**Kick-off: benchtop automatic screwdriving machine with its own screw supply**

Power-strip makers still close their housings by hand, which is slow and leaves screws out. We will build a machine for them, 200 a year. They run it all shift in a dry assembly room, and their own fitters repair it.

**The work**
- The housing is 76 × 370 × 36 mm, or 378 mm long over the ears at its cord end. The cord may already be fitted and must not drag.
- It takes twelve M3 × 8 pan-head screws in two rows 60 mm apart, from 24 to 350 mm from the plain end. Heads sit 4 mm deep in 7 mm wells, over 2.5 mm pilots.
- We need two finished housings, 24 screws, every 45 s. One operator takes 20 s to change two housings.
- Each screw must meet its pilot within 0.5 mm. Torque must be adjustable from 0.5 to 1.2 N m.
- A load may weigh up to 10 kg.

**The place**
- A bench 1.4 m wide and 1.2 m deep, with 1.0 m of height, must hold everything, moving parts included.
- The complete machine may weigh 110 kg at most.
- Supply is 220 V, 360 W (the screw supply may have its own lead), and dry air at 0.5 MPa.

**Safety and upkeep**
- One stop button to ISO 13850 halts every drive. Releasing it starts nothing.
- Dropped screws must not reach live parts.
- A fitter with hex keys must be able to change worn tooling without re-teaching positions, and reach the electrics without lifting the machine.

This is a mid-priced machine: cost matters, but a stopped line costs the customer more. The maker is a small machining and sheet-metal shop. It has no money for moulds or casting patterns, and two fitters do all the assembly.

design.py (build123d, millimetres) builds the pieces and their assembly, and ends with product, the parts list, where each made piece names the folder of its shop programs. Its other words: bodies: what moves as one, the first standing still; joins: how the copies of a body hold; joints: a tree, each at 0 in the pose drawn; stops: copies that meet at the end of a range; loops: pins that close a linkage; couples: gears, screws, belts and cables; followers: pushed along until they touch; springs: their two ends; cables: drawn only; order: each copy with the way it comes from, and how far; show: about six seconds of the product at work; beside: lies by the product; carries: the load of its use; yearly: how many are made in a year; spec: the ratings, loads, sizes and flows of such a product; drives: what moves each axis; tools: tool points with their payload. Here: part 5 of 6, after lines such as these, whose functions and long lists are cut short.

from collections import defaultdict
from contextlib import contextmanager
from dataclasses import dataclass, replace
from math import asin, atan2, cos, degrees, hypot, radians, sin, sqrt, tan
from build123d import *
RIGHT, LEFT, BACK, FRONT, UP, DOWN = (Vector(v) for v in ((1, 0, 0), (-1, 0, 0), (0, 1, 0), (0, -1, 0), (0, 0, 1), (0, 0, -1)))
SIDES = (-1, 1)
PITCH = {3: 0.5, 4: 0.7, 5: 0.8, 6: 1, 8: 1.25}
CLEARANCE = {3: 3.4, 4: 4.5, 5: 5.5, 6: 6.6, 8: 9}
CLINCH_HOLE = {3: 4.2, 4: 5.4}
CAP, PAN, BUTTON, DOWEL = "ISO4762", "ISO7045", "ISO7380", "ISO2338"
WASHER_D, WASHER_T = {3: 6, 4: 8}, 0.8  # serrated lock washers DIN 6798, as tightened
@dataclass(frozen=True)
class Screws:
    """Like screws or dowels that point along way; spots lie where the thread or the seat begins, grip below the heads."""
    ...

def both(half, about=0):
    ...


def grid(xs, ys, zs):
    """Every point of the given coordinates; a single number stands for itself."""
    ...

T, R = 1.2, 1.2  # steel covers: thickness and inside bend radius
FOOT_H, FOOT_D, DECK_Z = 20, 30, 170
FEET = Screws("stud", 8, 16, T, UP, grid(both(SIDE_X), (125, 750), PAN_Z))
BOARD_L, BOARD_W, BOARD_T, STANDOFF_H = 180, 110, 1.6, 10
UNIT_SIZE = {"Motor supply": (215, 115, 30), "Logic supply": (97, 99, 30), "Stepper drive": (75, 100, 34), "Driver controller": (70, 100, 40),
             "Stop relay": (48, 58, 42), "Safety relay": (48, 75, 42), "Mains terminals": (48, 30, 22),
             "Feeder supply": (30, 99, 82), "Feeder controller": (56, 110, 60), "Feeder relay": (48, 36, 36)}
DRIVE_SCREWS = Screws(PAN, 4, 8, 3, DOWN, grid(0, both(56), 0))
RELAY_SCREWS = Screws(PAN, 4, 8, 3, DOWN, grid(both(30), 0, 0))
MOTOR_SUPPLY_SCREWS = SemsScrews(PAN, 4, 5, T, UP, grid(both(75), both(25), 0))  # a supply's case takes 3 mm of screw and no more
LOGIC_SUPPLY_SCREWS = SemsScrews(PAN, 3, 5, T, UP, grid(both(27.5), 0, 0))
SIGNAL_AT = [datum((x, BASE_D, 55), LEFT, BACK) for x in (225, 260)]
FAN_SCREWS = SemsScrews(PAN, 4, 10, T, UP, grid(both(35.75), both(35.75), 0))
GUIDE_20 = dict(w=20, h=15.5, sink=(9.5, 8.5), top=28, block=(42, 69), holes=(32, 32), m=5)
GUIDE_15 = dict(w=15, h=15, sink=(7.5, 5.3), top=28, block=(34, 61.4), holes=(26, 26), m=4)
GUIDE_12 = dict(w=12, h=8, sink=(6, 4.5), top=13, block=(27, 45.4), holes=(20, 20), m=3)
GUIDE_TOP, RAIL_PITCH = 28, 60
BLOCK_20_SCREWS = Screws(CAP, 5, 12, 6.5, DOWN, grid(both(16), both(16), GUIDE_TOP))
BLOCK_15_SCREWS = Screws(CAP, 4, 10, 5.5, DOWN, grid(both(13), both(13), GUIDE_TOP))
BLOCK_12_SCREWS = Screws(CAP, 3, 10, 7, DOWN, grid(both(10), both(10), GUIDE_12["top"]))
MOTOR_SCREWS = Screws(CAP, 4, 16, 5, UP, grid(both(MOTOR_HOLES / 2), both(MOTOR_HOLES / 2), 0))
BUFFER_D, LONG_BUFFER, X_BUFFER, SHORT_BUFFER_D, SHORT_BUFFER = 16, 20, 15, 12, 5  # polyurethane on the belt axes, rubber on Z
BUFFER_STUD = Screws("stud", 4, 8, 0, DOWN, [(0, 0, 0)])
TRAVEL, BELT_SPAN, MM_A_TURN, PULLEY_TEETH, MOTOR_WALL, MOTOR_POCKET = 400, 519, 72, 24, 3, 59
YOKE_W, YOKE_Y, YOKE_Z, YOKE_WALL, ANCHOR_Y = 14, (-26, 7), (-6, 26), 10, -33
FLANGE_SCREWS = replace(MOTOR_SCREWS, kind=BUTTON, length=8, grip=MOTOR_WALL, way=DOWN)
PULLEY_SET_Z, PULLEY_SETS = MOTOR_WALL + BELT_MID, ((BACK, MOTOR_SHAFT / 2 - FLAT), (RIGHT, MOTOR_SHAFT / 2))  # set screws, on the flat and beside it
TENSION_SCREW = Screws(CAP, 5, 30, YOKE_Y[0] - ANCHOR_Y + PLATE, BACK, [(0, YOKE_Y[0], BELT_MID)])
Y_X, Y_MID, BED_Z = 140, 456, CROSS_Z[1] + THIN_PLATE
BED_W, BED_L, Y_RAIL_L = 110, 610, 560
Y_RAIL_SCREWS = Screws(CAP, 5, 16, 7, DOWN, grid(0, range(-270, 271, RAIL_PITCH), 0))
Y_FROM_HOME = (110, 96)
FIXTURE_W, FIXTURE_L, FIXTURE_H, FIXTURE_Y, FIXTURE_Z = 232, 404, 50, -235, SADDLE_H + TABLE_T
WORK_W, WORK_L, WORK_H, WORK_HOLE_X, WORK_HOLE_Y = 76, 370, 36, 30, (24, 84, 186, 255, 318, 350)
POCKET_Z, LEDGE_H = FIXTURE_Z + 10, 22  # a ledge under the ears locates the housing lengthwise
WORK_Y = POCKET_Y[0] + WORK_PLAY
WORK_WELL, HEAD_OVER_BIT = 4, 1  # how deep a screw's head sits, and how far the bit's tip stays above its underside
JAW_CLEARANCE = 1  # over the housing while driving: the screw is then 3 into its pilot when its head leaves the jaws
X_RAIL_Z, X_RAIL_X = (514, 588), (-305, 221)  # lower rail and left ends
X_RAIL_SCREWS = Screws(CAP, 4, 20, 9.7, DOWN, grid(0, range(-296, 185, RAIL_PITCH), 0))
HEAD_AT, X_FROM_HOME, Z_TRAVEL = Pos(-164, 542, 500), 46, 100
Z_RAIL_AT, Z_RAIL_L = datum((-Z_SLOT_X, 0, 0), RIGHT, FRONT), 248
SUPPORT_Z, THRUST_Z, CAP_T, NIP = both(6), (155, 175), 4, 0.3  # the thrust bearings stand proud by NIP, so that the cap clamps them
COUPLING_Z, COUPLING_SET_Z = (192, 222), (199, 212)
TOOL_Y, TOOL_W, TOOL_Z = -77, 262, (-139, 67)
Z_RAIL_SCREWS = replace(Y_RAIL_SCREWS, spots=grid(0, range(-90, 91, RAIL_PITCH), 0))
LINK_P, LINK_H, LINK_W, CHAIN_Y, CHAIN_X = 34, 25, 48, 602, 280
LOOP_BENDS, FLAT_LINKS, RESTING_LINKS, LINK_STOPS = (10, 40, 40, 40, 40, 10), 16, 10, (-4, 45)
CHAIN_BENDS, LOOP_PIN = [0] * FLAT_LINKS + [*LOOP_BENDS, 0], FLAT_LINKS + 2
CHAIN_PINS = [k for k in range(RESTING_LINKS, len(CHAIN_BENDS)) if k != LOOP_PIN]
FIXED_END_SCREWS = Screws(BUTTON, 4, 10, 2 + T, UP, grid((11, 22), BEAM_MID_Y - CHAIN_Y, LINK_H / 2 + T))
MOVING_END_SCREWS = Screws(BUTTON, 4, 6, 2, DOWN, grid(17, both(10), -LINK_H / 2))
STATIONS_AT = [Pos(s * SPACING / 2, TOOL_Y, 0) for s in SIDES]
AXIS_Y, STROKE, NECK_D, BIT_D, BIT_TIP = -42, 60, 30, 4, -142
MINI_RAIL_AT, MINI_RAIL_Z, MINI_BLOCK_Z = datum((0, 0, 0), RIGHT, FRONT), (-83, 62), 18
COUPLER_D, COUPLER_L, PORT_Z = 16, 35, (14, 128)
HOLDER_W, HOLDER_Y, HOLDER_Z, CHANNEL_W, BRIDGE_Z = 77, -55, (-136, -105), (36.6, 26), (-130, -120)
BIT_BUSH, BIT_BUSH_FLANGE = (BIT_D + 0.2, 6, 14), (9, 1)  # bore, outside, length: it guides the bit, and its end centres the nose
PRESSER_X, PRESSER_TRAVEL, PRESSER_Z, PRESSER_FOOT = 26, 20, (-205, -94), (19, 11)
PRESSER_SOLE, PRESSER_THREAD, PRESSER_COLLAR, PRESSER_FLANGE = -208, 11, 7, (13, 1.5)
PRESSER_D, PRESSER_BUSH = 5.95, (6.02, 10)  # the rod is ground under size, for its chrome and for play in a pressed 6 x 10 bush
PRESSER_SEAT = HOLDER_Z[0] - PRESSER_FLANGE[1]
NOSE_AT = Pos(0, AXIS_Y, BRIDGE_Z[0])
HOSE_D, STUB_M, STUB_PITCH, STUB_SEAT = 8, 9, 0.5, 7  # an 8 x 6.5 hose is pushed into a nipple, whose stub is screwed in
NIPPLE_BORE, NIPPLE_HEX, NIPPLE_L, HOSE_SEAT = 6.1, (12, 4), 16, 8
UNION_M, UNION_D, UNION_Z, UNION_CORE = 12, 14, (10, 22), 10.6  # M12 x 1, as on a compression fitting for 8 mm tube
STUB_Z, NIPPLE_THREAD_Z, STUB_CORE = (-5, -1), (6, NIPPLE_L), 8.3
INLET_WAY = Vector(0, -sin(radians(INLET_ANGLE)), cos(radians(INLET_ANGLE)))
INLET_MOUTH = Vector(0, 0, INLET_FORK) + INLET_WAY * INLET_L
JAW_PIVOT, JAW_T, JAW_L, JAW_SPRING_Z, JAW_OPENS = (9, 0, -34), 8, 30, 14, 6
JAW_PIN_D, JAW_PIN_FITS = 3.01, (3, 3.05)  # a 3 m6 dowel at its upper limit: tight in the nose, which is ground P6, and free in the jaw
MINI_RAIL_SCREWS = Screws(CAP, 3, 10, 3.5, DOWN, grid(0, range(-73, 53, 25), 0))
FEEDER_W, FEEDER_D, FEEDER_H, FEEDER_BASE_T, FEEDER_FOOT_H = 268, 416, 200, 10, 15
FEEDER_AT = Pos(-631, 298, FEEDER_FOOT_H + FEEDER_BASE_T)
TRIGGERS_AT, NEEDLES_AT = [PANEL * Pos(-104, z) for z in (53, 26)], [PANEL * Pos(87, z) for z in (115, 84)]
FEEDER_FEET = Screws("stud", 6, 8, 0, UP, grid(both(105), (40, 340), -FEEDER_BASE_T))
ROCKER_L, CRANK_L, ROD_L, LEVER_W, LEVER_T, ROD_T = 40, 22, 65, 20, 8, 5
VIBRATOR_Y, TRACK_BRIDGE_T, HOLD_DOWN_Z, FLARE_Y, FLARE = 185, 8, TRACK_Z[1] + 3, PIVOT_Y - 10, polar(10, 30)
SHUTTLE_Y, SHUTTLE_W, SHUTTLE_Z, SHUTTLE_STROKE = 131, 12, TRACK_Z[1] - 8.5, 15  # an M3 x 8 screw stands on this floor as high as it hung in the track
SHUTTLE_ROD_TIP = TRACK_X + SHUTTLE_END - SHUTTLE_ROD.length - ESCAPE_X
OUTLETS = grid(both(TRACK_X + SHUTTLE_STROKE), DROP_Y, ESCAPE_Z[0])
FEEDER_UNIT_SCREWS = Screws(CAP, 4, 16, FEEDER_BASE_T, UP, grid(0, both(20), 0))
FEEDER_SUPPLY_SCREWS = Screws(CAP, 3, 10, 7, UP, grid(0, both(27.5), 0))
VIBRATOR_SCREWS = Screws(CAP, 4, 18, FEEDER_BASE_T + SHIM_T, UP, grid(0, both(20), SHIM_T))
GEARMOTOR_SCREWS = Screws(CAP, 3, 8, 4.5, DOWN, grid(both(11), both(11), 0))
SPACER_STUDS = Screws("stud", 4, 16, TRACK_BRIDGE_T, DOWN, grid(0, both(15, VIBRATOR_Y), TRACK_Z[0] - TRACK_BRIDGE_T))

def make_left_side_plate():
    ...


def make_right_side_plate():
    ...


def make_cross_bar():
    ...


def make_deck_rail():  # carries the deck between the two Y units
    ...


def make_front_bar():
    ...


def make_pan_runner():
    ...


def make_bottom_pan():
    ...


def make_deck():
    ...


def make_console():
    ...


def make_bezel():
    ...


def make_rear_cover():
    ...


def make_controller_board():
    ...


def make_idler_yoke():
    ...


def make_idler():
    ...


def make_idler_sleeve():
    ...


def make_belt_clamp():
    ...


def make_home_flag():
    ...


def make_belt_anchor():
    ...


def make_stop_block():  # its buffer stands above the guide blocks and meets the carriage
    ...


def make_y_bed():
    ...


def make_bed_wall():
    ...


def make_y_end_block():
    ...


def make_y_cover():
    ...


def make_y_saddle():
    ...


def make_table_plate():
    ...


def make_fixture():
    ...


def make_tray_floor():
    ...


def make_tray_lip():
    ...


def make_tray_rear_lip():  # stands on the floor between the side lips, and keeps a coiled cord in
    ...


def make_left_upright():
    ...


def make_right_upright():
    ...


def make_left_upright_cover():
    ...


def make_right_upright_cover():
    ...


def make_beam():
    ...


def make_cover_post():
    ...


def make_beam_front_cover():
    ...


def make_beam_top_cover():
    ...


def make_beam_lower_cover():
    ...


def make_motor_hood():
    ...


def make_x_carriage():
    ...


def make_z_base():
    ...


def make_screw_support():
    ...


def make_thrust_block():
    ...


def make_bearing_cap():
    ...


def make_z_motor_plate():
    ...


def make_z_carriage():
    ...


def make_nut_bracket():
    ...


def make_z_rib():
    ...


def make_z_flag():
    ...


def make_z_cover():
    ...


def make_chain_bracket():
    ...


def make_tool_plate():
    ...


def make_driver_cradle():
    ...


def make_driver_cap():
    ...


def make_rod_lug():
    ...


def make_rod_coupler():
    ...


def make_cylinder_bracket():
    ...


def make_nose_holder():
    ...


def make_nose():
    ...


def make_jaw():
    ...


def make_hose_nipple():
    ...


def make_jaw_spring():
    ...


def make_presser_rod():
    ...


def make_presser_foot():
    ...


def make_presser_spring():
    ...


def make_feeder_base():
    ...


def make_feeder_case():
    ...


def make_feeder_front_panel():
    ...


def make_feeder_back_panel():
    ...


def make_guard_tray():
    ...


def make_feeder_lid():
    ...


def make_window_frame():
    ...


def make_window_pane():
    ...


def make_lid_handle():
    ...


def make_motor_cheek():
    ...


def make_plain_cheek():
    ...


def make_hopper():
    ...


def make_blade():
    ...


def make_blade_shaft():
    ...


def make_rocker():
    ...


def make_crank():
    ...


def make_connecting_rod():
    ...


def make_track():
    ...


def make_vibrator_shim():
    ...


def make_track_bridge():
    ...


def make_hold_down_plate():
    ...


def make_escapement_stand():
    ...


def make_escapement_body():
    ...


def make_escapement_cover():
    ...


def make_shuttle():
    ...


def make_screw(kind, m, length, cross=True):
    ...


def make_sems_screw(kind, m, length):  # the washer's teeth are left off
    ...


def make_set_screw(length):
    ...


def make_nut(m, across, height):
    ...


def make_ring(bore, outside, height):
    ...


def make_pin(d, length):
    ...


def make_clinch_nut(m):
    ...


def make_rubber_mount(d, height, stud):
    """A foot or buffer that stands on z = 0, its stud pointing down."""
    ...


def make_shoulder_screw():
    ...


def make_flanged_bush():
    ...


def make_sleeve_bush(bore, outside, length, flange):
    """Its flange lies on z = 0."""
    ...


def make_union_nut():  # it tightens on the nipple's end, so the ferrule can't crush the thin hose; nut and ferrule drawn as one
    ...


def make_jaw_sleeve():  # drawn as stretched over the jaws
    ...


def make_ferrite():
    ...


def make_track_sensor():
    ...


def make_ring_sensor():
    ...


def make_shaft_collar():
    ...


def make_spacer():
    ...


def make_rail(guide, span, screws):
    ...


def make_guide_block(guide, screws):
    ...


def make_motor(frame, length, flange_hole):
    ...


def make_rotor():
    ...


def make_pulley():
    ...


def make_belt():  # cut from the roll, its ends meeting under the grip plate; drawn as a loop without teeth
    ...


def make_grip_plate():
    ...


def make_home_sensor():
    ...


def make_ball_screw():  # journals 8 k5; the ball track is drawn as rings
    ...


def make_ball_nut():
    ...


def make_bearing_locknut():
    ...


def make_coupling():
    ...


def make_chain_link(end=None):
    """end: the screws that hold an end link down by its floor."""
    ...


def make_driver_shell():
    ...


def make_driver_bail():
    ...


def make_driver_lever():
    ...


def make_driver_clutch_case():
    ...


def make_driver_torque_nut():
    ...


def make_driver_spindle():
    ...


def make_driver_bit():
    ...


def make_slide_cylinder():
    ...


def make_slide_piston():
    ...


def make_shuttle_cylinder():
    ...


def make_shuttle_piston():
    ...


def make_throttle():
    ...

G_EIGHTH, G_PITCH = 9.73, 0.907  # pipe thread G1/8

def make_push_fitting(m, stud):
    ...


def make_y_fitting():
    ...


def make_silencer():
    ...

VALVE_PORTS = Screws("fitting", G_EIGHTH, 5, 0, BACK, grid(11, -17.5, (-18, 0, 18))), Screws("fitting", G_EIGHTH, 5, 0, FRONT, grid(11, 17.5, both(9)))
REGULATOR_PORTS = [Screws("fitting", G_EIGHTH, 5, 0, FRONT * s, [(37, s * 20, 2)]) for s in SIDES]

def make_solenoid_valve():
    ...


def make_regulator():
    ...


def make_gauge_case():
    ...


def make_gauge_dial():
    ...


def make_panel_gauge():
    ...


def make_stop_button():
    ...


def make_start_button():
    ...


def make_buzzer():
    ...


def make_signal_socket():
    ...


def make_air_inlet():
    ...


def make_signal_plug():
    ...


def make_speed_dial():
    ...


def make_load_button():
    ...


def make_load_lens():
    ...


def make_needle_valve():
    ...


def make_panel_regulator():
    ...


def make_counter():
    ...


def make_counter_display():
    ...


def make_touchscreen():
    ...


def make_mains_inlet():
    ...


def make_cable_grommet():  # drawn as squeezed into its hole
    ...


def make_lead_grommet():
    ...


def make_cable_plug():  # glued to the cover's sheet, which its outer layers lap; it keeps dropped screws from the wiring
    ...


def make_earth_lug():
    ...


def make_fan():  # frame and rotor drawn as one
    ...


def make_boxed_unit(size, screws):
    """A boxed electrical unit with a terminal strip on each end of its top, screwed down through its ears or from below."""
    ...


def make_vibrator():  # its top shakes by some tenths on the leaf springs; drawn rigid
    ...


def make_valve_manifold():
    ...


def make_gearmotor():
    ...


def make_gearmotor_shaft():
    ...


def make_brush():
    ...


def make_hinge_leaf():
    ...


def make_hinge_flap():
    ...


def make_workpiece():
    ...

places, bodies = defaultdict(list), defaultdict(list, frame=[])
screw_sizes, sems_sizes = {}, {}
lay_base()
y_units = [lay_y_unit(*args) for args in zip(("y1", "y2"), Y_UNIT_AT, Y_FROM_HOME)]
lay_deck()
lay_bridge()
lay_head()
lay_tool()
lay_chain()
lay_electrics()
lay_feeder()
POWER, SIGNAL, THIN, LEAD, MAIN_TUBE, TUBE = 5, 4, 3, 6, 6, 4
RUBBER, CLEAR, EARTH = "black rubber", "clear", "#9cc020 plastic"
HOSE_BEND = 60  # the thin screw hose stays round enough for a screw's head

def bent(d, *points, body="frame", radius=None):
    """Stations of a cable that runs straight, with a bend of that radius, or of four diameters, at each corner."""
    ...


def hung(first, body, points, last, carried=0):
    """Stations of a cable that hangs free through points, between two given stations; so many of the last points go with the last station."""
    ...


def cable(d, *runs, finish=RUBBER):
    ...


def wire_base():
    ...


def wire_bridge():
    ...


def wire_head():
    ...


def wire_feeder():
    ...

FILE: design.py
def lay_hoses():
    floor = HOSE_D / 2
    arches = ([(-434, 664, 12), (-401, 586, 22), (-382, 500, 61), (-371, 450, 173), (-337, 370, 277), (-303, 310, 358), (-271, 321, 398), (-239, 358, 406)],
              [(-400, 610, floor), (-367, 520, 37), (-347, 470, 122), (-304, 420, 235), (-243, 354, 328), (-181, 319, 399), (-126, 346, 413)])
    slack = ([(-671, 540), (-709, 640), (-709, 880), (-561, 880), (-561, 695), (-500, 695)],
             [(-591, 520), (-695, 660), (-695, 866), (-575, 866), (-575, 673), (-505, 673)])  # for the travel of X
    for outlet, station, arch, loop in zip(OUTLETS, STATIONS_AT, arches, slack):
        start = FEEDER_AT.position + Vector(outlet) + DOWN * HOSE_SEAT
        under = bent(HOSE_D, start, (start.X, start.Y, floor), *[(x, y, floor) for x, y in loop], radius=HOSE_BEND)
        tip = (HEAD_AT * station * NOSE_AT * Pos(INLET_MOUTH + INLET_WAY * HOSE_SEAT)).position
        cable(HOSE_D, under, hung(under[-1], "frame", arch, ["lift", tip + INLET_WAY * (UNION_Z[1] - HOSE_SEAT), -INLET_WAY], 1), [["lift", tip, -INLET_WAY]], finish=CLEAR)
    floor = POWER / 2
    bows = ([(347, 101), (398, 108), (423, 135), (432, 185), (428, 281), (420, 355), (392, 395), (356, 470), (356, 800)],
            [(346, 96), (377, 110), (406, 150), (428, 217), (419, 281), (393, 324), (349, 410), (349, 800)])
    for k, (trigger, socket, bow) in enumerate(zip(TRIGGERS_AT, SIGNAL_AT, bows)):
        first, last = (FEEDER_AT * trigger * Pos(0, 0, 40)).position, (socket * Pos(0, 0, 40)).position
        path = [(-735 + 4 * k, 232, 48 - 22 * k), (-704 + 22 * k, 184, floor), *[(x, y + 14 * k, floor) for x, y in ((-617, 128), (-546, 122), (-452, 136), (-343, 141), (-290, 146))],
                (-200 - 12 * k, 100 + 10 * k, floor), *[(x, y, floor) for x, y in bow], (325 - 6 * k, 880 - 16 * k, 20)]
        cable(POWER, hung(["frame", first, FRONT], "frame", path, ["frame", last, FRONT]))


wire_base()
wire_bridge()
wire_head()
wire_feeder()
lay_hoses()

def head_over(x):
    """X at x, with the chain rolled on by half as much; two of its links are left to close the loop."""
    shift = x / 2 / LINK_P
    bend = lambda k: CHAIN_BENDS[k] if k < len(CHAIN_BENDS) else 0
    rolled = lambda k: bend(k + int(shift)) + (bend(k + int(shift) + 1) - bend(k + int(shift))) * (shift % 1)
    return {"x": x, **{f"chain {k}": rolled(k) - bend(k) for k in CHAIN_PINS[:-1] if k != FLAT_LINKS - 1}}


def over_holes(table, side, row):
    """Values of X and of that table's Y which put a row of holes, on that side of the parts, under the bits."""
    front = Y_MID + Y_FROM_HOME[table] - TRAVEL / 2 + WORK_Y
    return SIDES[table] * Y_X + side * WORK_HOLE_X - HEAD_AT.position.X, HEAD_AT.position.Y + TOOL_Y + AXIS_Y - front - WORK_HOLE_Y[row]


def drive_screws(turns, side):
    """Down until the feet press, drive, and up again; the outer feet land on the fixture, the inner on the parts."""
    rim = BED_Z + GUIDE_TOP + FIXTURE_Z + FIXTURE_H
    touch, lower = rim - HEAD_AT.position.Z - PRESSER_SOLE, FIXTURE_H - POCKET_Z + FIXTURE_Z - WORK_H
    press = BRIDGE_Z[0] + JAW_PIVOT[2] - JAW_L - PRESSER_SOLE + lower - JAW_CLEARANCE
    feet = {f"presser {k}": press - lower * (SIDES[(k - 1) % 2] != side) for k in range(1, 5)}
    push = BIT_TIP - PRESSER_SOLE - press + lower + WORK_WELL - HEAD_OVER_BIT  # the screw is home before the slide ends
    spin = {"spindle 1": 360 * turns, "spindle 2": 360 * turns}
    return [{"move": {"z": touch}, "seconds": 0.25}, {"move": {"z": touch - press, **feet}, "seconds": 0.15},
            {"move": {"slide 1": push, "slide 2": push, **spin}, "seconds": 0.6}, {"move": {"slide 1": 0, "slide 2": 0}, "seconds": 0.3},
            {"move": {"z": touch, **dict.fromkeys(feet, 0)}, "seconds": 0.15}, {"move": {"z": 0}, "seconds": 0.25}]


(x1, y1), (x2, y2) = over_holes(0, 1, 0), over_holes(1, -1, 1)
show = [{"move": {**head_over(x1), "y1": y1, "crank": 360, "shuttle 1": SHUTTLE_STROKE, "shuttle 2": SHUTTLE_STROKE}, "seconds": 1},
        *drive_screws(3, 1),
        *[{"move": {**head_over(x1 + (x2 - x1) * k / 6), "y1": y1 * (1 - k / 6), "y2": y2 * k / 6, "crank": 360 + 60 * k, "shuttle 1": 0, "shuttle 2": 0}, "seconds": 0.2, "steady": True} for k in range(1, 7)],
        *drive_screws(6, -1)]


# ---- Materials and bought parts
def made(material, finish, *names, **more):
    return {name: {"folder": name.lower().replace(" ", "_").replace("-", "_"), "material": material, "finish": finish, **more} for name in names}


def bought(what, finish, grams, *threads, **more):
    return {"bought": what, "finish": finish, "grams": grams, **({"threads": [t for group in threads for t in group]} if threads else {}), **more}


def thread(male, d, pitch, z0, z1):
    return [{"male": male, "d": d, "pitch": pitch, "from": (0, 0, z0), "to": (0, 0, z1)}]


def taps(s, pitch=None, depth=None):
    return [{"male": False, "d": s.m, "pitch": pitch or PITCH[s.m], "from": p, "to": Vector(p) + s.way * (depth or s.depth)} for p in s.spots]


def set_screw_taps(spots, way, depth):
    return taps(Screws("set", 4, 0, 0, way, spots), depth=depth)


ALUMINIUM, SHEET, STAINLESS = "aluminium 6061-T6", "steel DC01", "stainless steel 304"
WHITE, GREY, BLACK, BLUE, PHENOLIC = "#ecebe8 paint", "#aeaea8 paint", "black plastic", "#2a4fc4 plastic", "#b4560e plastic"
Y_GUIDE, X_GUIDE, Z_GUIDE, MINI_GUIDE = (f"linear guide {size}" for size in ("EGH20CA x 560", "HGH15CA x 526", "EGH20CA x 248", "MGN12H x 145"))
MOTOR = "closed-loop stepper motor NEMA 23 with tapped flange, 2 N m, 4 A, 1000-line encoder"
BRAKE_MOTOR = "closed-loop stepper motor 60 mm, 1.2 N m, 3 A, 1000-line encoder, 24 V power-off brake"
DRIVER = "electric screwdriver with DC motor 30 V 48 W, 1000 rpm, planetary gears, ball clutch 0.39 to 1.76 N m, with magnetised 4 mm bit"
CYLINDER, PIN_CYLINDER = "double-acting air cylinder 16 x 60, NBR seals", "double-acting air cylinder 10 x 15, NBR seals"
BALL_SCREW, CHAIN, GEARMOTOR = "ball screw 12 x 10 with flanged nut, ends machined", "cable chain 21 x 36, pitch 34", "geared DC motor 37 mm, 24 V 6 W, 30 rpm"
REGULATOR, THROTTLE, HINGE = "air regulator G1/8 with bracket and gauge", "exhaust throttle valve M5, 4 mm push-in", "butt hinge 40 mm with a stop"
START, LOAD, COUNTER = "push button 22 mm 24 V, green, two contacts", "square push button 16 mm 24 V, green", "digital counter 48 x 24, 24 V"
SOCKET, GAUGE, THRUST = "circular connector GX16 4-pin, socket and plug", "flanged pressure gauge 40 mm, 1 MPa", "angular-contact ball bearing 708, 8 x 22 x 7"
pieces = {
    **made(ALUMINIUM, "aluminium", "Left side plate", "Right side plate", "Cross bar", "Deck rail", "Front bar", "Y bed", "Y end block", "Y saddle", "Table plate", "Idler yoke", "Idler",
           "Belt clamp", "Belt anchor", "Stop block", "Left upright", "Right upright", "Beam", "Cover post", "X carriage", "Z base", "Screw support", "Thrust block", "Bearing cap",
           "Z motor plate", "Z carriage", "Nut bracket", "Z rib", "Tool plate", "Driver cradle", "Driver cap", "Rod lug", "Cylinder bracket", "Nose holder",
           "Presser foot", "Feeder base", "Motor cheek", "Plain cheek", "Rocker", "Crank", "Track bridge", "Escapement stand", "Escapement cover"),
    **made(SHEET, WHITE, "Bottom pan", "Pan runner", "Deck", "Console", "Rear cover", "Left upright cover", "Right upright cover", "Beam top cover", "Beam lower cover", "Motor hood"),
    **made("aluminium 5052-H32", WHITE, "Y cover", "Beam front cover"),
    **made("aluminium 5052-H32", "aluminium", "Bed wall", "Guard tray"),
    **made(SHEET, GREY, "Feeder case", "Feeder back panel", "Feeder lid"),
    **made(SHEET, "#a6ab9a paint", "Feeder front panel"),
    **made(STAINLESS, "stainless steel", "Z cover", "Chain bracket", "Home flag", "Z flag", "Hopper", "Hold-down plate", "Vibrator shim"),
    **made(STAINLESS, "chrome", "Lid handle"),
    **made("stainless steel 303", "stainless steel", "Rod coupler", "Blade shaft", "Idler sleeve", "Hose nipple"),
    **made("alloy steel 42CrMo4", "chrome", "Presser rod"),
    **made("case-hardening steel 16MnCr5", "steel", "Nose", "Jaw"),
    **made("alloy steel 42CrMo4", "steel", "Blade", "Track", "Shuttle"),
    **made("brass C360", "brass", "Escapement body"),
    **made("phenolic laminate", PHENOLIC, "Fixture", "Tray floor", "Tray lip", "Tray rear lip"),
    **made("acetal (POM)", BLACK, "Window frame", "Connecting rod"),
    **made("acrylic", "#1846b4 plastic", "Bezel"),
    **made("acrylic", "clear", "Window pane"),
    **made(STAINLESS, "stainless steel", "Presser spring"),
    **made("spring steel", "steel", "Jaw spring"),
    **made("FR4", "green plastic", "Controller board"),
    **{name: {"bought": size, "finish": "blackened steel" if size.startswith(CAP) else "zinc steel"} for name, size in screw_sizes.items()},
    **{name: bought(f"sems screw M{s.m}x{s.length}, {name.split()[0].lower()} head with hex socket, with captive serrated lock washer DIN 6798", "zinc steel", {3: 0.8, 4: 1.9}[s.m],
                    thread(True, s.m, PITCH[s.m], 0, s.washer - s.length)) for name, s in sems_sizes.items()},
    **{f"Set screw M4x{n}": {"bought": f"ISO4026 M4x{n}"} for n in (5, 8)},
    **{f"Dowel {size}": {"bought": f"ISO2338 {size}"} for size in ("3x14", "4x8", "4x10", "5x28", "6x16", "6x20", "6x35")},
    **{f"Clinch nut M{m}": {"bought": f"CLINCH M{m}"} for m in (3, 4)},
    **{f"Nut M{m}": {"bought": f"ISO4032 M{m}"} for m in (3, 4)},
    **{f"Thin nut M{m}": {"bought": f"ISO4035 M{m}"} for m in (4, 5, 6)},
    **{f"Stud {size}": {"bought": f"STUD {size}"} for size in ("M3x8", "M4x10")},
    **{f"Bearing 688 {ring} ring": {"bought": "BEARING 688"} for ring in ("inner", "outer")},
    **{f"Panel nut M{m}": bought(f"panel nut M{m} x 1", "zinc steel", m / 4, thread(False, m, 1, 0, 4)) for m in (12, 16, 22)},
    "Washer M6": {"bought": "ISO7089 M6"},
    "Lock washer M4": bought("serrated lock washer DIN 6798 M4", "zinc steel", 0.2),
    "Earth lug": bought("crimped ring lug M4 for the earth wire", "brass", 1),
    "Cable grommet": bought("flanged rubber cable grommet 66 x 80", "black rubber", 20, material="rubber"),
    "Lead grommet": bought("rubber cable grommet, bore 6, for a 10 mm hole", "black rubber", 0.4, material="rubber"),
    "Cable plug": bought("rubber cable plug 25 x 45, cut from sheet in three glued layers, slit for six cables", "black rubber", 4, material="rubber"),
    "Standoff": {"bought": "STANDOFF M3x10"},
    "Bearing 708 outer ring": bought(THRUST, "steel", 8),
    "Bearing 708 inner ring": bought(THRUST, "steel", 4),
    "Bearing locknut": bought("bearing locknut M8 x 1", "blackened steel", 7, thread(False, 8, 1, 0, 10)),
    "Shoulder screw": bought("shoulder screw 6 mm, M5", "blackened steel", 5, thread(True, 5, 0.8, 0, -8)),
    "Spacer": bought("hexagon spacer M4 x 28, male and female", "brass", 9, thread(True, 4, 0.7, 0, -16), thread(False, 4, 0.7, 28, 19)),
    "Shaft collar": bought("shaft collar 8 mm", "blackened steel", 12, set_screw_taps([(9, 0, LEVER_T / 2)], LEFT, 5)),
    "Flanged bush": bought("flanged bronze bush 8 x 12 x 10", "bronze", 6, material="sintered bronze"),
    "Presser bush": bought("flanged bronze bush 6 x 10 x 32.5", "bronze", 13, material="sintered bronze"),
    "Bit bush": bought("flanged bronze bush 4.2 x 6 x 14", "bronze", 2, material="sintered bronze"),
    "Union nut": bought("knurled union nut M12 x 1 with ferrule, of a compression fitting for 8 mm hose", "chrome", 7, thread(False, UNION_M, 1, UNION_Z[0], NIPPLE_L)),
    "Jaw sleeve": bought("silicone rubber sleeve 8 long, stretched over the jaws", "#a9cbe6 plastic", 0.4, material="silicone"),
    "Foot": bought("rubber foot 30 x 20 with M8 stud", "black rubber", 35, thread(True, 8, 1.25, 0, -FEET.length)),
    "Feeder foot": bought("rubber foot 24 x 15 with M6 stud", "black rubber", 14, thread(True, 6, 1, 0, -FEEDER_FEET.length)),
    "Long buffer": bought("polyurethane rubber buffer 16 x 20, 90 Shore A, with M4 stud", "black rubber", 6, thread(True, 4, 0.7, 0, -BUFFER_STUD.length)),
    "Short buffer": bought("rubber buffer 12 x 5 with M4 stud", "black rubber", 2, thread(True, 4, 0.7, 0, -BUFFER_STUD.length)),
    "X buffer": bought("polyurethane rubber buffer 16 x 15 with M4 stud", "black rubber", 5, thread(True, 4, 0.7, 0, -BUFFER_STUD.length)),
    "Y rail": bought(Y_GUIDE, "steel", 1160),
    "Y block": bought(Y_GUIDE, "steel", 240, taps(BLOCK_20_SCREWS)),
    "X rail": bought(X_GUIDE, "steel", 760),
    "X block": bought(X_GUIDE, "steel", 180, taps(BLOCK_15_SCREWS)),
    "Z rail": bought(Z_GUIDE, "steel", 515),
    "Z block": bought(Z_GUIDE, "steel", 240, taps(BLOCK_20_SCREWS)),
    "Slide rail": bought(MINI_GUIDE, "steel", 95),
    "Slide block": bought(MINI_GUIDE, "steel", 54, taps(BLOCK_12_SCREWS)),
    "Axis motor": bought(MOTOR, "black paint", 850, taps(FLANGE_SCREWS, depth=MOTOR_SCREWS.grip)),
    "Axis motor rotor": bought(MOTOR, "steel", 300),
    "Z motor": bought(BRAKE_MOTOR, "black paint", 1200),
    "Z motor rotor": bought(BRAKE_MOTOR, "steel", 300),
    "Pulley": bought("toothed pulley HTD 3M, 24 teeth, for 15 mm belt", "aluminium", 20, *[set_screw_taps([UP * PULLEY_SET_Z + way * 10], -way, 6) for way, _ in PULLEY_SETS]),
    "Belt": bought("toothed belt HTD 3M x 15, 1110 long, steel cord", "black rubber", 38, material="TPU"),
    "Grip plate": bought("toothed belt grip plate HTD 3M x 15", "aluminium", 18),
    "Home sensor": bought("slotted optical switch 24 V", BLACK, 4),
    "Ball screw": bought(BALL_SCREW, "steel", 150, thread(True, 8, 1, THRUST_Z[1] - 1, 187)),
    "Ball nut": bought(BALL_SCREW, "steel", 110),
    "Coupling": bought("flexible shaft coupling 6 to 8 mm, set screws", "aluminium", 32, set_screw_taps(grid(0, -12.5, COUPLING_SET_Z), BACK, 8.5)),
    **{name: bought(CHAIN, BLACK, 12, material="PA6-GF30") for name in ("Chain link", "Chain fixed end", "Chain moving end")},
    "Driver shell": bought(DRIVER, "#f4621a plastic", 330),
    "Driver lever": bought(DRIVER, BLACK, 6),
    "Driver clutch case": bought(DRIVER, "aluminium", 130),
    "Driver torque nut": bought(DRIVER, BLACK, 25),
    "Driver bail": bought(DRIVER, "blackened steel", 2),
    "Ferrite": bought("clip-on ferrite sleeve 18 x 35 on a 6 mm cable", BLACK, 25),
    "Y fitting": bought("push-in Y air fitting, 6 mm to twice 4 mm", BLUE, 6),
    "Driver plug": bought(DRIVER, "chrome", 12),
    "Driver spindle": bought(DRIVER, "blackened steel", 70),
    "Driver bit": bought(DRIVER, "steel", 10),
    "Slide cylinder": bought(CYLINDER, "stainless steel", 95, thread(True, 16, 1.5, 0, -16), taps(Screws("port", 5, 0, 0, BACK, grid(0, -9, PORT_Z)), depth=5)),
    "Slide piston": bought(CYLINDER, "chrome", 35, thread(True, 6, 1, -16, -34)),
    "Cylinder nut": bought("cylinder nose nut M16 x 1.5", "zinc steel", 10, thread(False, 16, 1.5, 0, 6)),
    "Shuttle cylinder": bought(PIN_CYLINDER, "stainless steel", 24, thread(True, 8, 1, 0, -8)),
    "Shuttle piston": bought(PIN_CYLINDER, "chrome", 6, thread(True, 4, 0.7, SHUTTLE_ROD_TIP + 10, SHUTTLE_ROD_TIP)),
    "Throttle": bought(THROTTLE, "#3a3835 plastic", 8, thread(True, 5, 0.8, 0, -4)),
    "Throttle collet": bought(THROTTLE, BLUE, 0.5),
    "Push fitting": bought("push-in air fitting G1/8 for 6 mm tube", BLUE, 8, thread(True, G_EIGHTH, G_PITCH, 0, -5)),
    "Blow fitting": bought("push-in air fitting M5 for 4 mm tube", BLUE, 4, thread(True, 5, 0.8, 0, -4)),
    "Silencer": bought("sintered air silencer G1/8", "brass", 8, thread(True, G_EIGHTH, G_PITCH, 0, -5)),
    "Solenoid valve": bought("5/2 solenoid valve 24 V 3 W, G1/8, spring return", BLACK, 220, *[taps(ports, G_PITCH, 6) for ports in VALVE_PORTS]),
    "Regulator": bought(REGULATOR, BLACK, 200, *[taps(ports, G_PITCH, 6) for ports in REGULATOR_PORTS]),
    "Regulator ring": bought(REGULATOR, "#b3261c plastic", 4),
    "Gauge case": bought(REGULATOR, BLACK, 45),
    "Regulator dial": bought(REGULATOR, "white plastic", 2),
    "Stop button": bought("emergency stop button 22 mm, 40 mm mushroom, 24 V, two normally closed contacts", "#c22a24 plastic", 45, thread(True, 22, 1, 0, -10)),
    "Start button": bought(START, "chrome", 28, thread(True, 22, 1, 0, -10)),
    "Start button cap": bought(START, "#1d7048 plastic", 2),
    "Load button": bought(LOAD, BLACK, 8, thread(True, 16, 1, 0, -10)),
    "Load lens": bought(LOAD, "#16a52c plastic", 1),
    "Touchscreen": bought("touchscreen panel 5.7 inch, 24 V 5 W, RS-485", "#23263a plastic", 450),
    "Mains inlet": bought("mains inlet IEC C14 250 V 6 A with switch, fuse, filter and insulating boot", BLACK, 70),
    "Fan": bought("fan 80 mm 24 V 2 W", BLACK, 80, taps(FAN_SCREWS)),
    "Signal socket": bought(SOCKET, "chrome", 10, thread(True, 16, 1, 0, -10)),
    "Signal plug": bought(SOCKET, "chrome", 16),
    "Motor supply": bought("enclosed power supply 220 V to 36 V 200 W, with terminal cover", "aluminium", 660, taps(MOTOR_SUPPLY_SCREWS)),
    "Logic supply": bought("enclosed power supply 220 V to 24 V 75 W, with terminal cover", "aluminium", 300, taps(LOGIC_SUPPLY_SCREWS)),
    "Stepper drive": bought("closed-loop stepper drive 36 V 5 A, step and direction inputs, keyed plug-in terminals", BLACK, 280),
    "Driver controller": bought("screwdriver controller 220 V to 30 V 48 W, start input and torque signal, keyed plugs", BLACK, 350),
    "Stop relay": bought("miniature contactor, 3 poles 20 A, mirror contact, 24 V 3 W coil", BLACK, 180),
    "Safety relay": bought("two-channel emergency stop safety relay 24 V 2 W, monitored manual reset, contacts 6 A", "#e8c21a plastic", 150),
    "Feeder relay": bought("power relay, 1 pole 10 A, 24 V 0.9 W coil", BLACK, 40),
    "Track sensor": bought("diffuse photoelectric sensor 24 V", BLACK, 5),
    "Ring sensor": bought("inductive ring sensor 24 V, bore 10", BLACK, 25),
    "Mains terminals": bought("covered terminal block 250 V 15 A, 3 ways", "#d8d8d0 plastic", 40),
    "Workpiece": bought("power strip housing, the part being screwed together", "#f2f1ee plastic", 180, material="ABS", prop=True),
    "Gearmotor": bought(GEARMOTOR, "zinc steel", 180, taps(GEARMOTOR_SCREWS)),
    "Gearmotor shaft": bought(GEARMOTOR, "steel", 20),
    "Brush": bought("nylon strip brush 104 mm", BLACK, 14),
    "Vibrator": bought("linear feeder vibrator 24 V 10 W", "grey paint", 750, taps(VIBRATOR_SCREWS), taps(SPACER_STUDS.moved(Pos(0, -VIBRATOR_Y, 0)))),
    "Valve manifold": bought("valve manifold, two 5/2 and two 2/2 solenoid valves 24 V 2.5 W", "aluminium", 380, taps(FEEDER_UNIT_SCREWS)),
    "Feeder supply": bought("enclosed power supply 220 V to 24 V 50 W, with terminal cover", "aluminium", 250, taps(FEEDER_SUPPLY_SCREWS)),
    "Feeder controller": bought("twin screw feeder controller 24 V, with four sensor inputs and vibrator, motor and valve outputs", "#e4e2d8 paint", 300, taps(FEEDER_UNIT_SCREWS)),
    "Buzzer": bought("flashing buzzer 22 mm 24 V", "#5a1018 plastic", 20, thread(True, 22, 1, 0, -10)),
    "Speed dial": bought("panel potentiometer 22 mm, 10 kohm, with dial", BLACK, 30, thread(True, 22, 1, 0, -10)),
    "Counter": bought(COUNTER, "#c9b79c plastic", 40, material="ABS"),
    "Counter display": bought(COUNTER, "#3c463c plastic", 1),
    "Panel gauge": bought(GAUGE, "chrome", 70),
    "Panel gauge dial": bought(GAUGE, "#d8dae6 plastic", 2),
    "Needle valve": bought("panel needle valve M12 for 4 mm tube", "chrome", 40, thread(True, 12, 1, -T, 8)),
    "Panel regulator": bought("panel air regulator for 6 mm tube, with M33 x 1.5 bonnet", BLACK, 170, thread(True, 33, 1.5, -T, 10)),
    "Regulator nut": bought("regulator panel nut M33 x 1.5", BLACK, 5, thread(False, 33, 1.5, 0, 7)),
    "Air inlet": bought("bulkhead push-in air fitting M16 for 6 mm tube", "chrome", 25, thread(True, 16, 1, 0, -10)),
    "Hinge leaf": bought(HINGE, "stainless steel", 14),
    "Hinge flap": bought(HINGE, "stainless steel", 12),
}
for name, planned in (("Idler yoke", taps(TENSION_SCREW, depth=YOKE_WALL)), ("Presser foot", thread(False, 6, 1, 0, PRESSER_FOOT[1])),
                      ("Hose nipple", thread(True, STUB_M, STUB_PITCH, *STUB_Z[::-1]) + thread(True, UNION_M, 1, *NIPPLE_THREAD_Z)),
                      ("Nose", taps(Screws("nipple", STUB_M, 0, 0, -INLET_WAY, [INLET_MOUTH]), STUB_PITCH, STUB_SEAT - 1)),
                      ("Escapement body", taps(Screws("nipple", STUB_M, 0, 0, UP, OUTLETS), STUB_PITCH, STUB_SEAT - 1)),
                      ("Presser rod", [t for end, way in zip(PRESSER_Z, (1, -1)) for t in thread(True, 6, 1, end, end + way * PRESSER_THREAD)])):
    pieces[name]["threads"] = planned


def copies(name, piece):
    return [place * piece for place in places[name]]


if __name__ == "__main__":
    assembly = Compound(children=[
        *copies("Left side plate", make_left_side_plate()),  # Left side plate
        *copies("Right side plate", make_right_side_plate()),  # Right side plate
        *copies("Cross bar", make_cross_bar()),  # Cross bar
        *copies("Deck rail", make_deck_rail()),  # Deck rail
        *copies("Front bar", make_front_bar()),  # Front bar
        *copies("Y bed", make_y_bed()),  # Y bed
        *copies("Y end block", make_y_end_block()),  # Y end block
        *copies("Y saddle", make_y_saddle()),  # Y saddle
        *copies("Table plate", make_table_plate()),  # Table plate
        *copies("Idler yoke", make_idler_yoke()),  # Idler yoke
        *copies("Idler", make_idler()),  # Idler
        *copies("Belt clamp", make_belt_clamp()),  # Belt clamp
        *copies("Belt anchor", make_belt_anchor()),  # Belt anchor
        *copies("Stop block", make_stop_block()),  # Stop block
        *copies("Left upright", make_left_upright()),  # Left upright
        *copies("Right upright", make_right_upright()),  # Right upright
        *copies("Beam", make_beam()),  # Beam
        *copies("Cover post", make_cover_post()),  # Cover post
        *copies("X carriage", make_x_carriage()),  # X carriage
        *copies("Z base", make_z_base()),  # Z base
        *copies("Screw support", make_screw_support()),  # Screw support
        *copies("Thrust block", make_thrust_block()),  # Thrust block
        *copies("Bearing cap", make_bearing_cap()),  # Bearing cap
        *copies("Z motor plate", make_z_motor_plate()),  # Z motor plate
        *copies("Z carriage", make_z_carriage()),  # Z carriage
        *copies("Nut bracket", make_nut_bracket()),  # Nut bracket
        *copies("Z rib", make_z_rib()),  # Z rib
        *copies("Tool plate", make_tool_plate()),  # Tool plate
        *copies("Driver cradle", make_driver_cradle()),  # Driver cradle
        *copies("Driver cap", make_driver_cap()),  # Driver cap
        *copies("Rod lug", make_rod_lug()),  # Rod lug
        *copies("Cylinder bracket", make_cylinder_bracket()),  # Cylinder bracket
        *copies("Nose holder", make_nose_holder()),  # Nose holder
        *copies("Presser foot", make_presser_foot()),  # Presser foot
        *copies("Feeder base", make_feeder_base()),  # Feeder base
        *copies("Motor cheek", make_motor_cheek()),  # Motor cheek
        *copies("Plain cheek", make_plain_cheek()),  # Plain cheek
        *copies("Rocker", make_rocker()),  # Rocker
        *copies("Crank", make_crank()),  # Crank
        *copies("Track bridge", make_track_bridge()),  # Track bridge
        *copies("Escapement stand", make_escapement_stand()),  # Escapement stand
        *copies("Escapement cover", make_escapement_cover()),  # Escapement cover
        *copies("Bottom pan", make_bottom_pan()),  # Bottom pan
        *copies("Pan runner", make_pan_runner()),  # Pan runner
        *copies("Deck", make_deck()),  # Deck
        *copies("Console", make_console()),  # Console
        *copies("Rear cover", make_rear_cover()),  # Rear cover
        *copies("Left upright cover", make_left_upright_cover()),  # Left upright cover
        *copies("Right upright cover", make_right_upright_cover()),  # Right upright cover
        *copies("Beam top cover", make_beam_top_cover()),  # Beam top cover
        *copies("Beam lower cover", make_beam_lower_cover()),  # Beam lower cover
        *copies("Motor hood", make_motor_hood()),  # Motor hood
        *copies("Y cover", make_y_cover()),  # Y cover
        *copies("Beam front cover", make_beam_front_cover()),  # Beam front cover
        *copies("Bed wall", make_bed_wall()),  # Bed wall
        *copies("Guard tray", make_guard_tray()),  # Guard tray
        *copies("Feeder case", make_feeder_case()),  # Feeder case
        *copies("Feeder back panel", make_feeder_back_panel()),  # Feeder back panel
        *copies("Feeder lid", make_feeder_lid()),  # Feeder lid
        *copies("Feeder front panel", make_feeder_front_panel()),  # Feeder front panel
        *copies("Z cover", make_z_cover()),  # Z cover
        *copies("Chain bracket", make_chain_bracket()),  # Chain bracket
        *copies("Home flag", make_home_flag()),  # Home flag

        *copies("Z flag", make_z_flag()),  # Z flag
        *copies("Hopper", make_hopper()),  # Hopper
        *copies("Hold-down plate", make_hold_down_plate()),  # Hold-down plate
        *copies("Vibrator shim", make_vibrator_shim()),  # Vibrator shim
        *copies("Lid handle", make_lid_handle()),  # Lid handle
        *copies("Rod coupler", make_rod_coupler()),  # Rod coupler
        *copies("Blade shaft", make_blade_shaft()),  # Blade shaft
        *copies("Idler sleeve", make_idler_sleeve()),  # Idler sleeve
        *copies("Hose nipple", make_hose_nipple()),  # Hose nipple
        *copies("Presser rod", make_presser_rod()),  # Presser rod
        *copies("Nose", make_nose()),  # Nose
        *copies("Jaw", make_jaw()),  # Jaw
        *copies("Blade", make_blade()),  # Blade
        *copies("Track", make_track()),  # Track
        *copies("Shuttle", make_shuttle()),  # Shuttle
        *copies("Escapement body", make_escapement_body()),  # Escapement body
        *copies("Fixture", make_fixture()),  # Fixture
        *copies("Tray floor", make_tray_floor()),  # Tray floor
        *copies("Tray lip", make_tray_lip()),  # Tray lip
        *copies("Tray rear lip", make_tray_rear_lip()),  # Tray rear lip
        *copies("Window frame", make_window_frame()),  # Window frame
        *copies("Connecting rod", make_connecting_rod()),  # Connecting rod
        *copies("Bezel", make_bezel()),  # Bezel
        *copies("Window pane", make_window_pane()),  # Window pane
        *copies("Presser spring", make_presser_spring()),  # Presser spring
        *copies("Jaw spring", make_jaw_spring()),  # Jaw spring
        *copies("Controller board", make_controller_board()),  # Controller board
        *copies("Set screw M4x5", make_set_screw(5)),  # Set screw M4x5
        *copies("Set screw M4x8", make_set_screw(8)),  # Set screw M4x8
        *copies("Dowel 3x14", make_pin(JAW_PIN_D, 14)),  # Dowel 3x14
        *copies("Dowel 4x8", make_pin(4, 8)),  # Dowel 4x8
        *copies("Dowel 4x10", make_pin(4, 10)),  # Dowel 4x10
        *copies("Dowel 5x28", make_pin(5, 28)),  # Dowel 5x28
        *copies("Dowel 6x16", make_pin(6, 16)),  # Dowel 6x16
        *copies("Dowel 6x20", make_pin(6, 20)),  # Dowel 6x20
        *copies("Dowel 6x35", make_pin(6, 35)),  # Dowel 6x35
        *copies("Clinch nut M3", make_clinch_nut(3)),  # Clinch nut M3
        *copies("Clinch nut M4", make_clinch_nut(4)),  # Clinch nut M4
        *copies("Nut M3", make_nut(3, 5.5, 2.4)),  # Nut M3
        *copies("Nut M4", make_nut(4, 7, 3.2)),  # Nut M4
        *copies("Thin nut M4", make_nut(4, 7, 2)),  # Thin nut M4
        *copies("Thin nut M5", make_nut(5, 8, 2.5)),  # Thin nut M5
        *copies("Thin nut M6", make_nut(6, 10, 3)),  # Thin nut M6
        *copies("Stud M3x8", make_pin(3, 8)),  # Stud M3x8
        *copies("Stud M4x10", make_pin(4, 10)),  # Stud M4x10
        *copies("Bearing 688 inner ring", make_ring(8, 10.6, 5)),  # Bearing 688 inner ring
        *copies("Bearing 688 outer ring", make_ring(10.7, 16, 5)),  # Bearing 688 outer ring
        *copies("Panel nut M12", make_nut(12, 15, 4)),  # Panel nut M12
        *copies("Panel nut M16", make_nut(16, 19, 4)),  # Panel nut M16
        *copies("Panel nut M22", make_nut(22, 26, 4)),  # Panel nut M22
        *copies("Washer M6", make_ring(6.4, 12, 1.6)),  # Washer M6
        *copies("Lock washer M4", make_ring(4.3, WASHER_D[4], WASHER_T)),  # Lock washer M4
        *copies("Earth lug", make_earth_lug()),  # Earth lug
        *copies("Cable grommet", make_cable_grommet()),  # Cable grommet
        *copies("Lead grommet", make_lead_grommet()),  # Lead grommet
        *copies("Cable plug", make_cable_plug()),  # Cable plug
        *copies("Standoff", make_ring(3, CLINCH_HOLE[3], STANDOFF_H)),  # Standoff
        *copies("Bearing 708 outer ring", make_ring(12.6, 22, 7)),  # Bearing 708 outer ring
        *copies("Bearing 708 inner ring", make_ring(8, 12.5, 7)),  # Bearing 708 inner ring
        *copies("Bearing locknut", make_bearing_locknut()),  # Bearing locknut
        *copies("Shoulder screw", make_shoulder_screw()),  # Shoulder screw
        *copies("Spacer", make_spacer()),  # Spacer
        *copies("Shaft collar", make_shaft_collar()),  # Shaft collar
        *copies("Flanged bush", make_flanged_bush()),  # Flanged bush
        *copies("Presser bush", make_sleeve_bush(*PRESSER_BUSH, HOLDER_Z[1] - PRESSER_SEAT, PRESSER_FLANGE)),  # Presser bush
        *copies("Bit bush", make_sleeve_bush(*BIT_BUSH, BIT_BUSH_FLANGE)),  # Bit bush
        *copies("Union nut", make_union_nut()),  # Union nut
        *copies("Jaw sleeve", make_jaw_sleeve()),  # Jaw sleeve
        *copies("Foot", make_rubber_mount(FOOT_D, FOOT_H, FEET)),  # Foot
        *copies("Feeder foot", make_rubber_mount(24, FEEDER_FOOT_H, FEEDER_FEET)),  # Feeder foot
        *copies("Long buffer", make_rubber_mount(BUFFER_D, LONG_BUFFER, BUFFER_STUD)),  # Long buffer
        *copies("Short buffer", make_rubber_mount(SHORT_BUFFER_D, SHORT_BUFFER, BUFFER_STUD)),  # Short buffer
        *copies("X buffer", make_rubber_mount(BUFFER_D, X_BUFFER, BUFFER_STUD)),  # X buffer
        *copies("Y rail", make_rail(GUIDE_20, both(Y_RAIL_L / 2), Y_RAIL_SCREWS)),  # Y rail
        *copies("Y block", make_guide_block(GUIDE_20, BLOCK_20_SCREWS)),  # Y block
        *copies("X rail", make_rail(GUIDE_15, X_RAIL_X, X_RAIL_SCREWS)),  # X rail
        *copies("X block", make_guide_block(GUIDE_15, BLOCK_15_SCREWS)),  # X block
        *copies("Z rail", make_rail(GUIDE_20, both(Z_RAIL_L / 2), Z_RAIL_SCREWS)),  # Z rail
        *copies("Z block", make_guide_block(GUIDE_20, BLOCK_20_SCREWS)),  # Z block
        *copies("Slide rail", make_rail(GUIDE_12, MINI_RAIL_Z, MINI_RAIL_SCREWS)),  # Slide rail
        *copies("Slide block", make_guide_block(GUIDE_12, BLOCK_12_SCREWS)),  # Slide block
        *copies("Axis motor", make_motor(57, 96, FLANGE_SCREWS.m)),  # Axis motor
        *copies("Axis motor rotor", make_rotor()),  # Axis motor rotor
        *copies("Z motor", make_motor(60, 127, CLEARANCE[4])),  # Z motor
        *copies("Z motor rotor", make_rotor()),  # Z motor rotor
        *copies("Pulley", make_pulley()),  # Pulley
        *copies("Belt", make_belt()),  # Belt
        *copies("Grip plate", make_grip_plate()),  # Grip plate
        *copies("Home sensor", make_home_sensor()),  # Home sensor
        *copies("Ball screw", make_ball_screw()),  # Ball screw
        *copies("Ball nut", make_ball_nut()),  # Ball nut
        *copies("Coupling", make_coupling()),  # Coupling
        *copies("Chain link", make_chain_link()),  # Chain link
        *copies("Chain fixed end", make_chain_link(FIXED_END_SCREWS)),  # Chain fixed end
        *copies("Chain moving end", make_chain_link(MOVING_END_SCREWS)),  # Chain moving end
        *copies("Driver shell", make_driver_shell()),  # Driver shell
        *copies("Driver lever", make_driver_lever()),  # Driver lever
        *copies("Driver clutch case", make_driver_clutch_case()),  # Driver clutch case
        *copies("Driver torque nut", make_driver_torque_nut()),  # Driver torque nut
        *copies("Driver bail", make_driver_bail()),  # Driver bail
        *copies("Ferrite", make_ferrite()),  # Ferrite
        *copies("Y fitting", make_y_fitting()),  # Y fitting
        *copies("Driver plug", make_pin(16, 8)),  # Driver plug
        *copies("Driver spindle", make_driver_spindle()),  # Driver spindle
        *copies("Driver bit", make_driver_bit()),  # Driver bit
        *copies("Slide cylinder", make_slide_cylinder()),  # Slide cylinder
        *copies("Slide piston", make_slide_piston()),  # Slide piston
        *copies("Cylinder nut", make_nut(16, 22, 6)),  # Cylinder nut
        *copies("Shuttle cylinder", make_shuttle_cylinder()),  # Shuttle cylinder
        *copies("Shuttle piston", make_shuttle_piston()),  # Shuttle piston
        *copies("Throttle", make_throttle()),  # Throttle
        *copies("Throttle collet", make_ring(4, 11, 4)),  # Throttle collet
        *copies("Push fitting", make_push_fitting(G_EIGHTH, 5)),  # Push fitting
        *copies("Blow fitting", make_push_fitting(5, 4)),  # Blow fitting
        *copies("Silencer", make_silencer()),  # Silencer
        *copies("Solenoid valve", make_solenoid_valve()),  # Solenoid valve
        *copies("Regulator", make_regulator()),  # Regulator
        *copies("Regulator ring", make_ring(30, 39, 9)),  # Regulator ring
        *copies("Gauge case", make_gauge_case()),  # Gauge case
        *copies("Regulator dial", make_gauge_dial()),  # Regulator dial
        *copies("Stop button", make_stop_button()),  # Stop button
        *copies("Start button", make_start_button()),  # Start button
        *copies("Start button cap", make_pin(24, 3)),  # Start button cap
        *copies("Load button", make_load_button()),  # Load button
        *copies("Load lens", make_load_lens()),  # Load lens
        *copies("Touchscreen", make_touchscreen()),  # Touchscreen
        *copies("Mains inlet", make_mains_inlet()),  # Mains inlet
        *copies("Fan", make_fan()),  # Fan
        *copies("Signal socket", make_signal_socket()),  # Signal socket
        *copies("Signal plug", make_signal_plug()),  # Signal plug
        *copies("Motor supply", make_boxed_unit(UNIT_SIZE["Motor supply"], MOTOR_SUPPLY_SCREWS)),  # Motor supply
        *copies("Logic supply", make_boxed_unit(UNIT_SIZE["Logic supply"], LOGIC_SUPPLY_SCREWS)),  # Logic supply
        *copies("Stepper drive", make_boxed_unit(UNIT_SIZE["Stepper drive"], DRIVE_SCREWS)),  # Stepper drive
        *copies("Driver controller", make_boxed_unit(UNIT_SIZE["Driver controller"], DRIVE_SCREWS)),  # Driver controller
        *copies("Stop relay", make_boxed_unit(UNIT_SIZE["Stop relay"], RELAY_SCREWS)),  # Stop relay
        *copies("Safety relay", make_boxed_unit(UNIT_SIZE["Safety relay"], RELAY_SCREWS)),  # Safety relay
        *copies("Mains terminals", make_boxed_unit(UNIT_SIZE["Mains terminals"], RELAY_SCREWS)),  # Mains terminals
        *copies("Workpiece", make_workpiece()),  # Workpiece
        *copies("Gearmotor", make_gearmotor()),  # Gearmotor
        *copies("Gearmotor shaft", make_gearmotor_shaft()),  # Gearmotor shaft
        *copies("Brush", make_brush()),  # Brush
        *copies("Vibrator", make_vibrator()),  # Vibrator
        *copies("Valve manifold", make_valve_manifold()),  # Valve manifold
        *copies("Feeder supply", make_boxed_unit(UNIT_SIZE["Feeder supply"], FEEDER_SUPPLY_SCREWS)),  # Feeder supply
        *copies("Feeder controller", make_boxed_unit(UNIT_SIZE["Feeder controller"], FEEDER_UNIT_SCREWS)),  # Feeder controller
        *copies("Feeder relay", make_boxed_unit(UNIT_SIZE["Feeder relay"], RELAY_SCREWS)),  # Feeder relay
        *copies("Track sensor", make_track_sensor()),  # Track sensor
        *copies("Ring sensor", make_ring_sensor()),  # Ring sensor
        *copies("Buzzer", make_buzzer()),  # Buzzer
        *copies("Speed dial", make_speed_dial()),  # Speed dial
        *copies("Counter", make_counter()),  # Counter
        *copies("Counter display", make_counter_display()),  # Counter display
        *copies("Panel gauge", make_panel_gauge()),  # Panel gauge
        *copies("Panel gauge dial", make_gauge_dial()),  # Panel gauge dial
        *copies("Needle valve", make_needle_valve()),  # Needle valve
        *copies("Panel regulator", make_panel_regulator()),  # Panel regulator
        *copies("Regulator nut", make_ring(33, 42, 7)),  # Regulator nut
        *copies("Air inlet", make_air_inlet()),  # Air inlet
        *copies("Hinge leaf", make_hinge_leaf()),  # Hinge leaf
        *copies("Hinge flap", make_hinge_flap()),  # Hinge flap
        *copies("Button screw M4x6", make_screw(BUTTON, 4, 6)),  # Button screw M4x6
        *copies("Button screw M4x8", make_screw(BUTTON, 4, 8)),  # Button screw M4x8
        *copies("Button screw M4x10", make_screw(BUTTON, 4, 10)),  # Button screw M4x10
        *copies("Cap screw M3x8", make_screw(CAP, 3, 8)),  # Cap screw M3x8
        *copies("Cap screw M3x10", make_screw(CAP, 3, 10)),  # Cap screw M3x10
        *copies("Cap screw M3x12", make_screw(CAP, 3, 12)),  # Cap screw M3x12
        *copies("Cap screw M4x10", make_screw(CAP, 4, 10)),  # Cap screw M4x10
        *copies("Cap screw M4x14", make_screw(CAP, 4, 14)),  # Cap screw M4x14
        *copies("Cap screw M4x16", make_screw(CAP, 4, 16)),  # Cap screw M4x16
        *copies("Cap screw M4x18", make_screw(CAP, 4, 18)),  # Cap screw M4x18
        *copies("Cap screw M4x20", make_screw(CAP, 4, 20)),  # Cap screw M4x20
        *copies("Cap screw M4x30", make_screw(CAP, 4, 30)),  # Cap screw M4x30
        *copies("Cap screw M5x12", make_screw(CAP, 5, 12)),  # Cap screw M5x12
        *copies("Cap screw M5x14", make_screw(CAP, 5, 14)),  # Cap screw M5x14
        *copies("Cap screw M5x16", make_screw(CAP, 5, 16)),  # Cap screw M5x16
        *copies("Cap screw M5x20", make_screw(CAP, 5, 20)),  # Cap screw M5x20
        *copies("Cap screw M5x25", make_screw(CAP, 5, 25)),  # Cap screw M5x25
        *copies("Cap screw M5x30", make_screw(CAP, 5, 30)),  # Cap screw M5x30
        *copies("Cap screw M5x40", make_screw(CAP, 5, 40)),  # Cap screw M5x40
        *copies("Cap screw M5x50", make_screw(CAP, 5, 50)),  # Cap screw M5x50
        *copies("Cap screw M6x16", make_screw(CAP, 6, 16)),  # Cap screw M6x16
        *copies("Cap screw M6x20", make_screw(CAP, 6, 20)),  # Cap screw M6x20
        *copies("Cap screw M8x30", make_screw(CAP, 8, 30)),  # Cap screw M8x30
        *copies("Pan screw M3x8", make_screw(PAN, 3, 8)),  # Pan screw M3x8
        *copies("Pan screw M3x10", make_screw(PAN, 3, 10)),  # Pan screw M3x10
        *copies("Pan screw M3x25", make_screw(PAN, 3, 25)),  # Pan screw M3x25
        *copies("Pan screw M4x8", make_screw(PAN, 4, 8)),  # Pan screw M4x8
        *copies("Pan screw M4x12", make_screw(PAN, 4, 12)),  # Pan screw M4x12
        *copies("Button screw M4x8 with lock washer", make_sems_screw(BUTTON, 4, 8)),  # Button screw M4x8 with lock washer
        *copies("Pan screw M3x5 with lock washer", make_sems_screw(PAN, 3, 5)),  # Pan screw M3x5 with lock washer
        *copies("Pan screw M3x6 with lock washer", make_sems_screw(PAN, 3, 6)),  # Pan screw M3x6 with lock washer
        *copies("Pan screw M4x5 with lock washer", make_sems_screw(PAN, 4, 5)),  # Pan screw M4x5 with lock washer
        *copies("Pan screw M4x6 with lock washer", make_sems_screw(PAN, 4, 6)),  # Pan screw M4x6 with lock washer
        *copies("Pan screw M4x8 with lock washer", make_sems_screw(PAN, 4, 8)),  # Pan screw M4x8 with lock washer
        *copies("Pan screw M4x10 with lock washer", make_sems_screw(PAN, 4, 10)),  # Pan screw M4x10 with lock washer
    ])
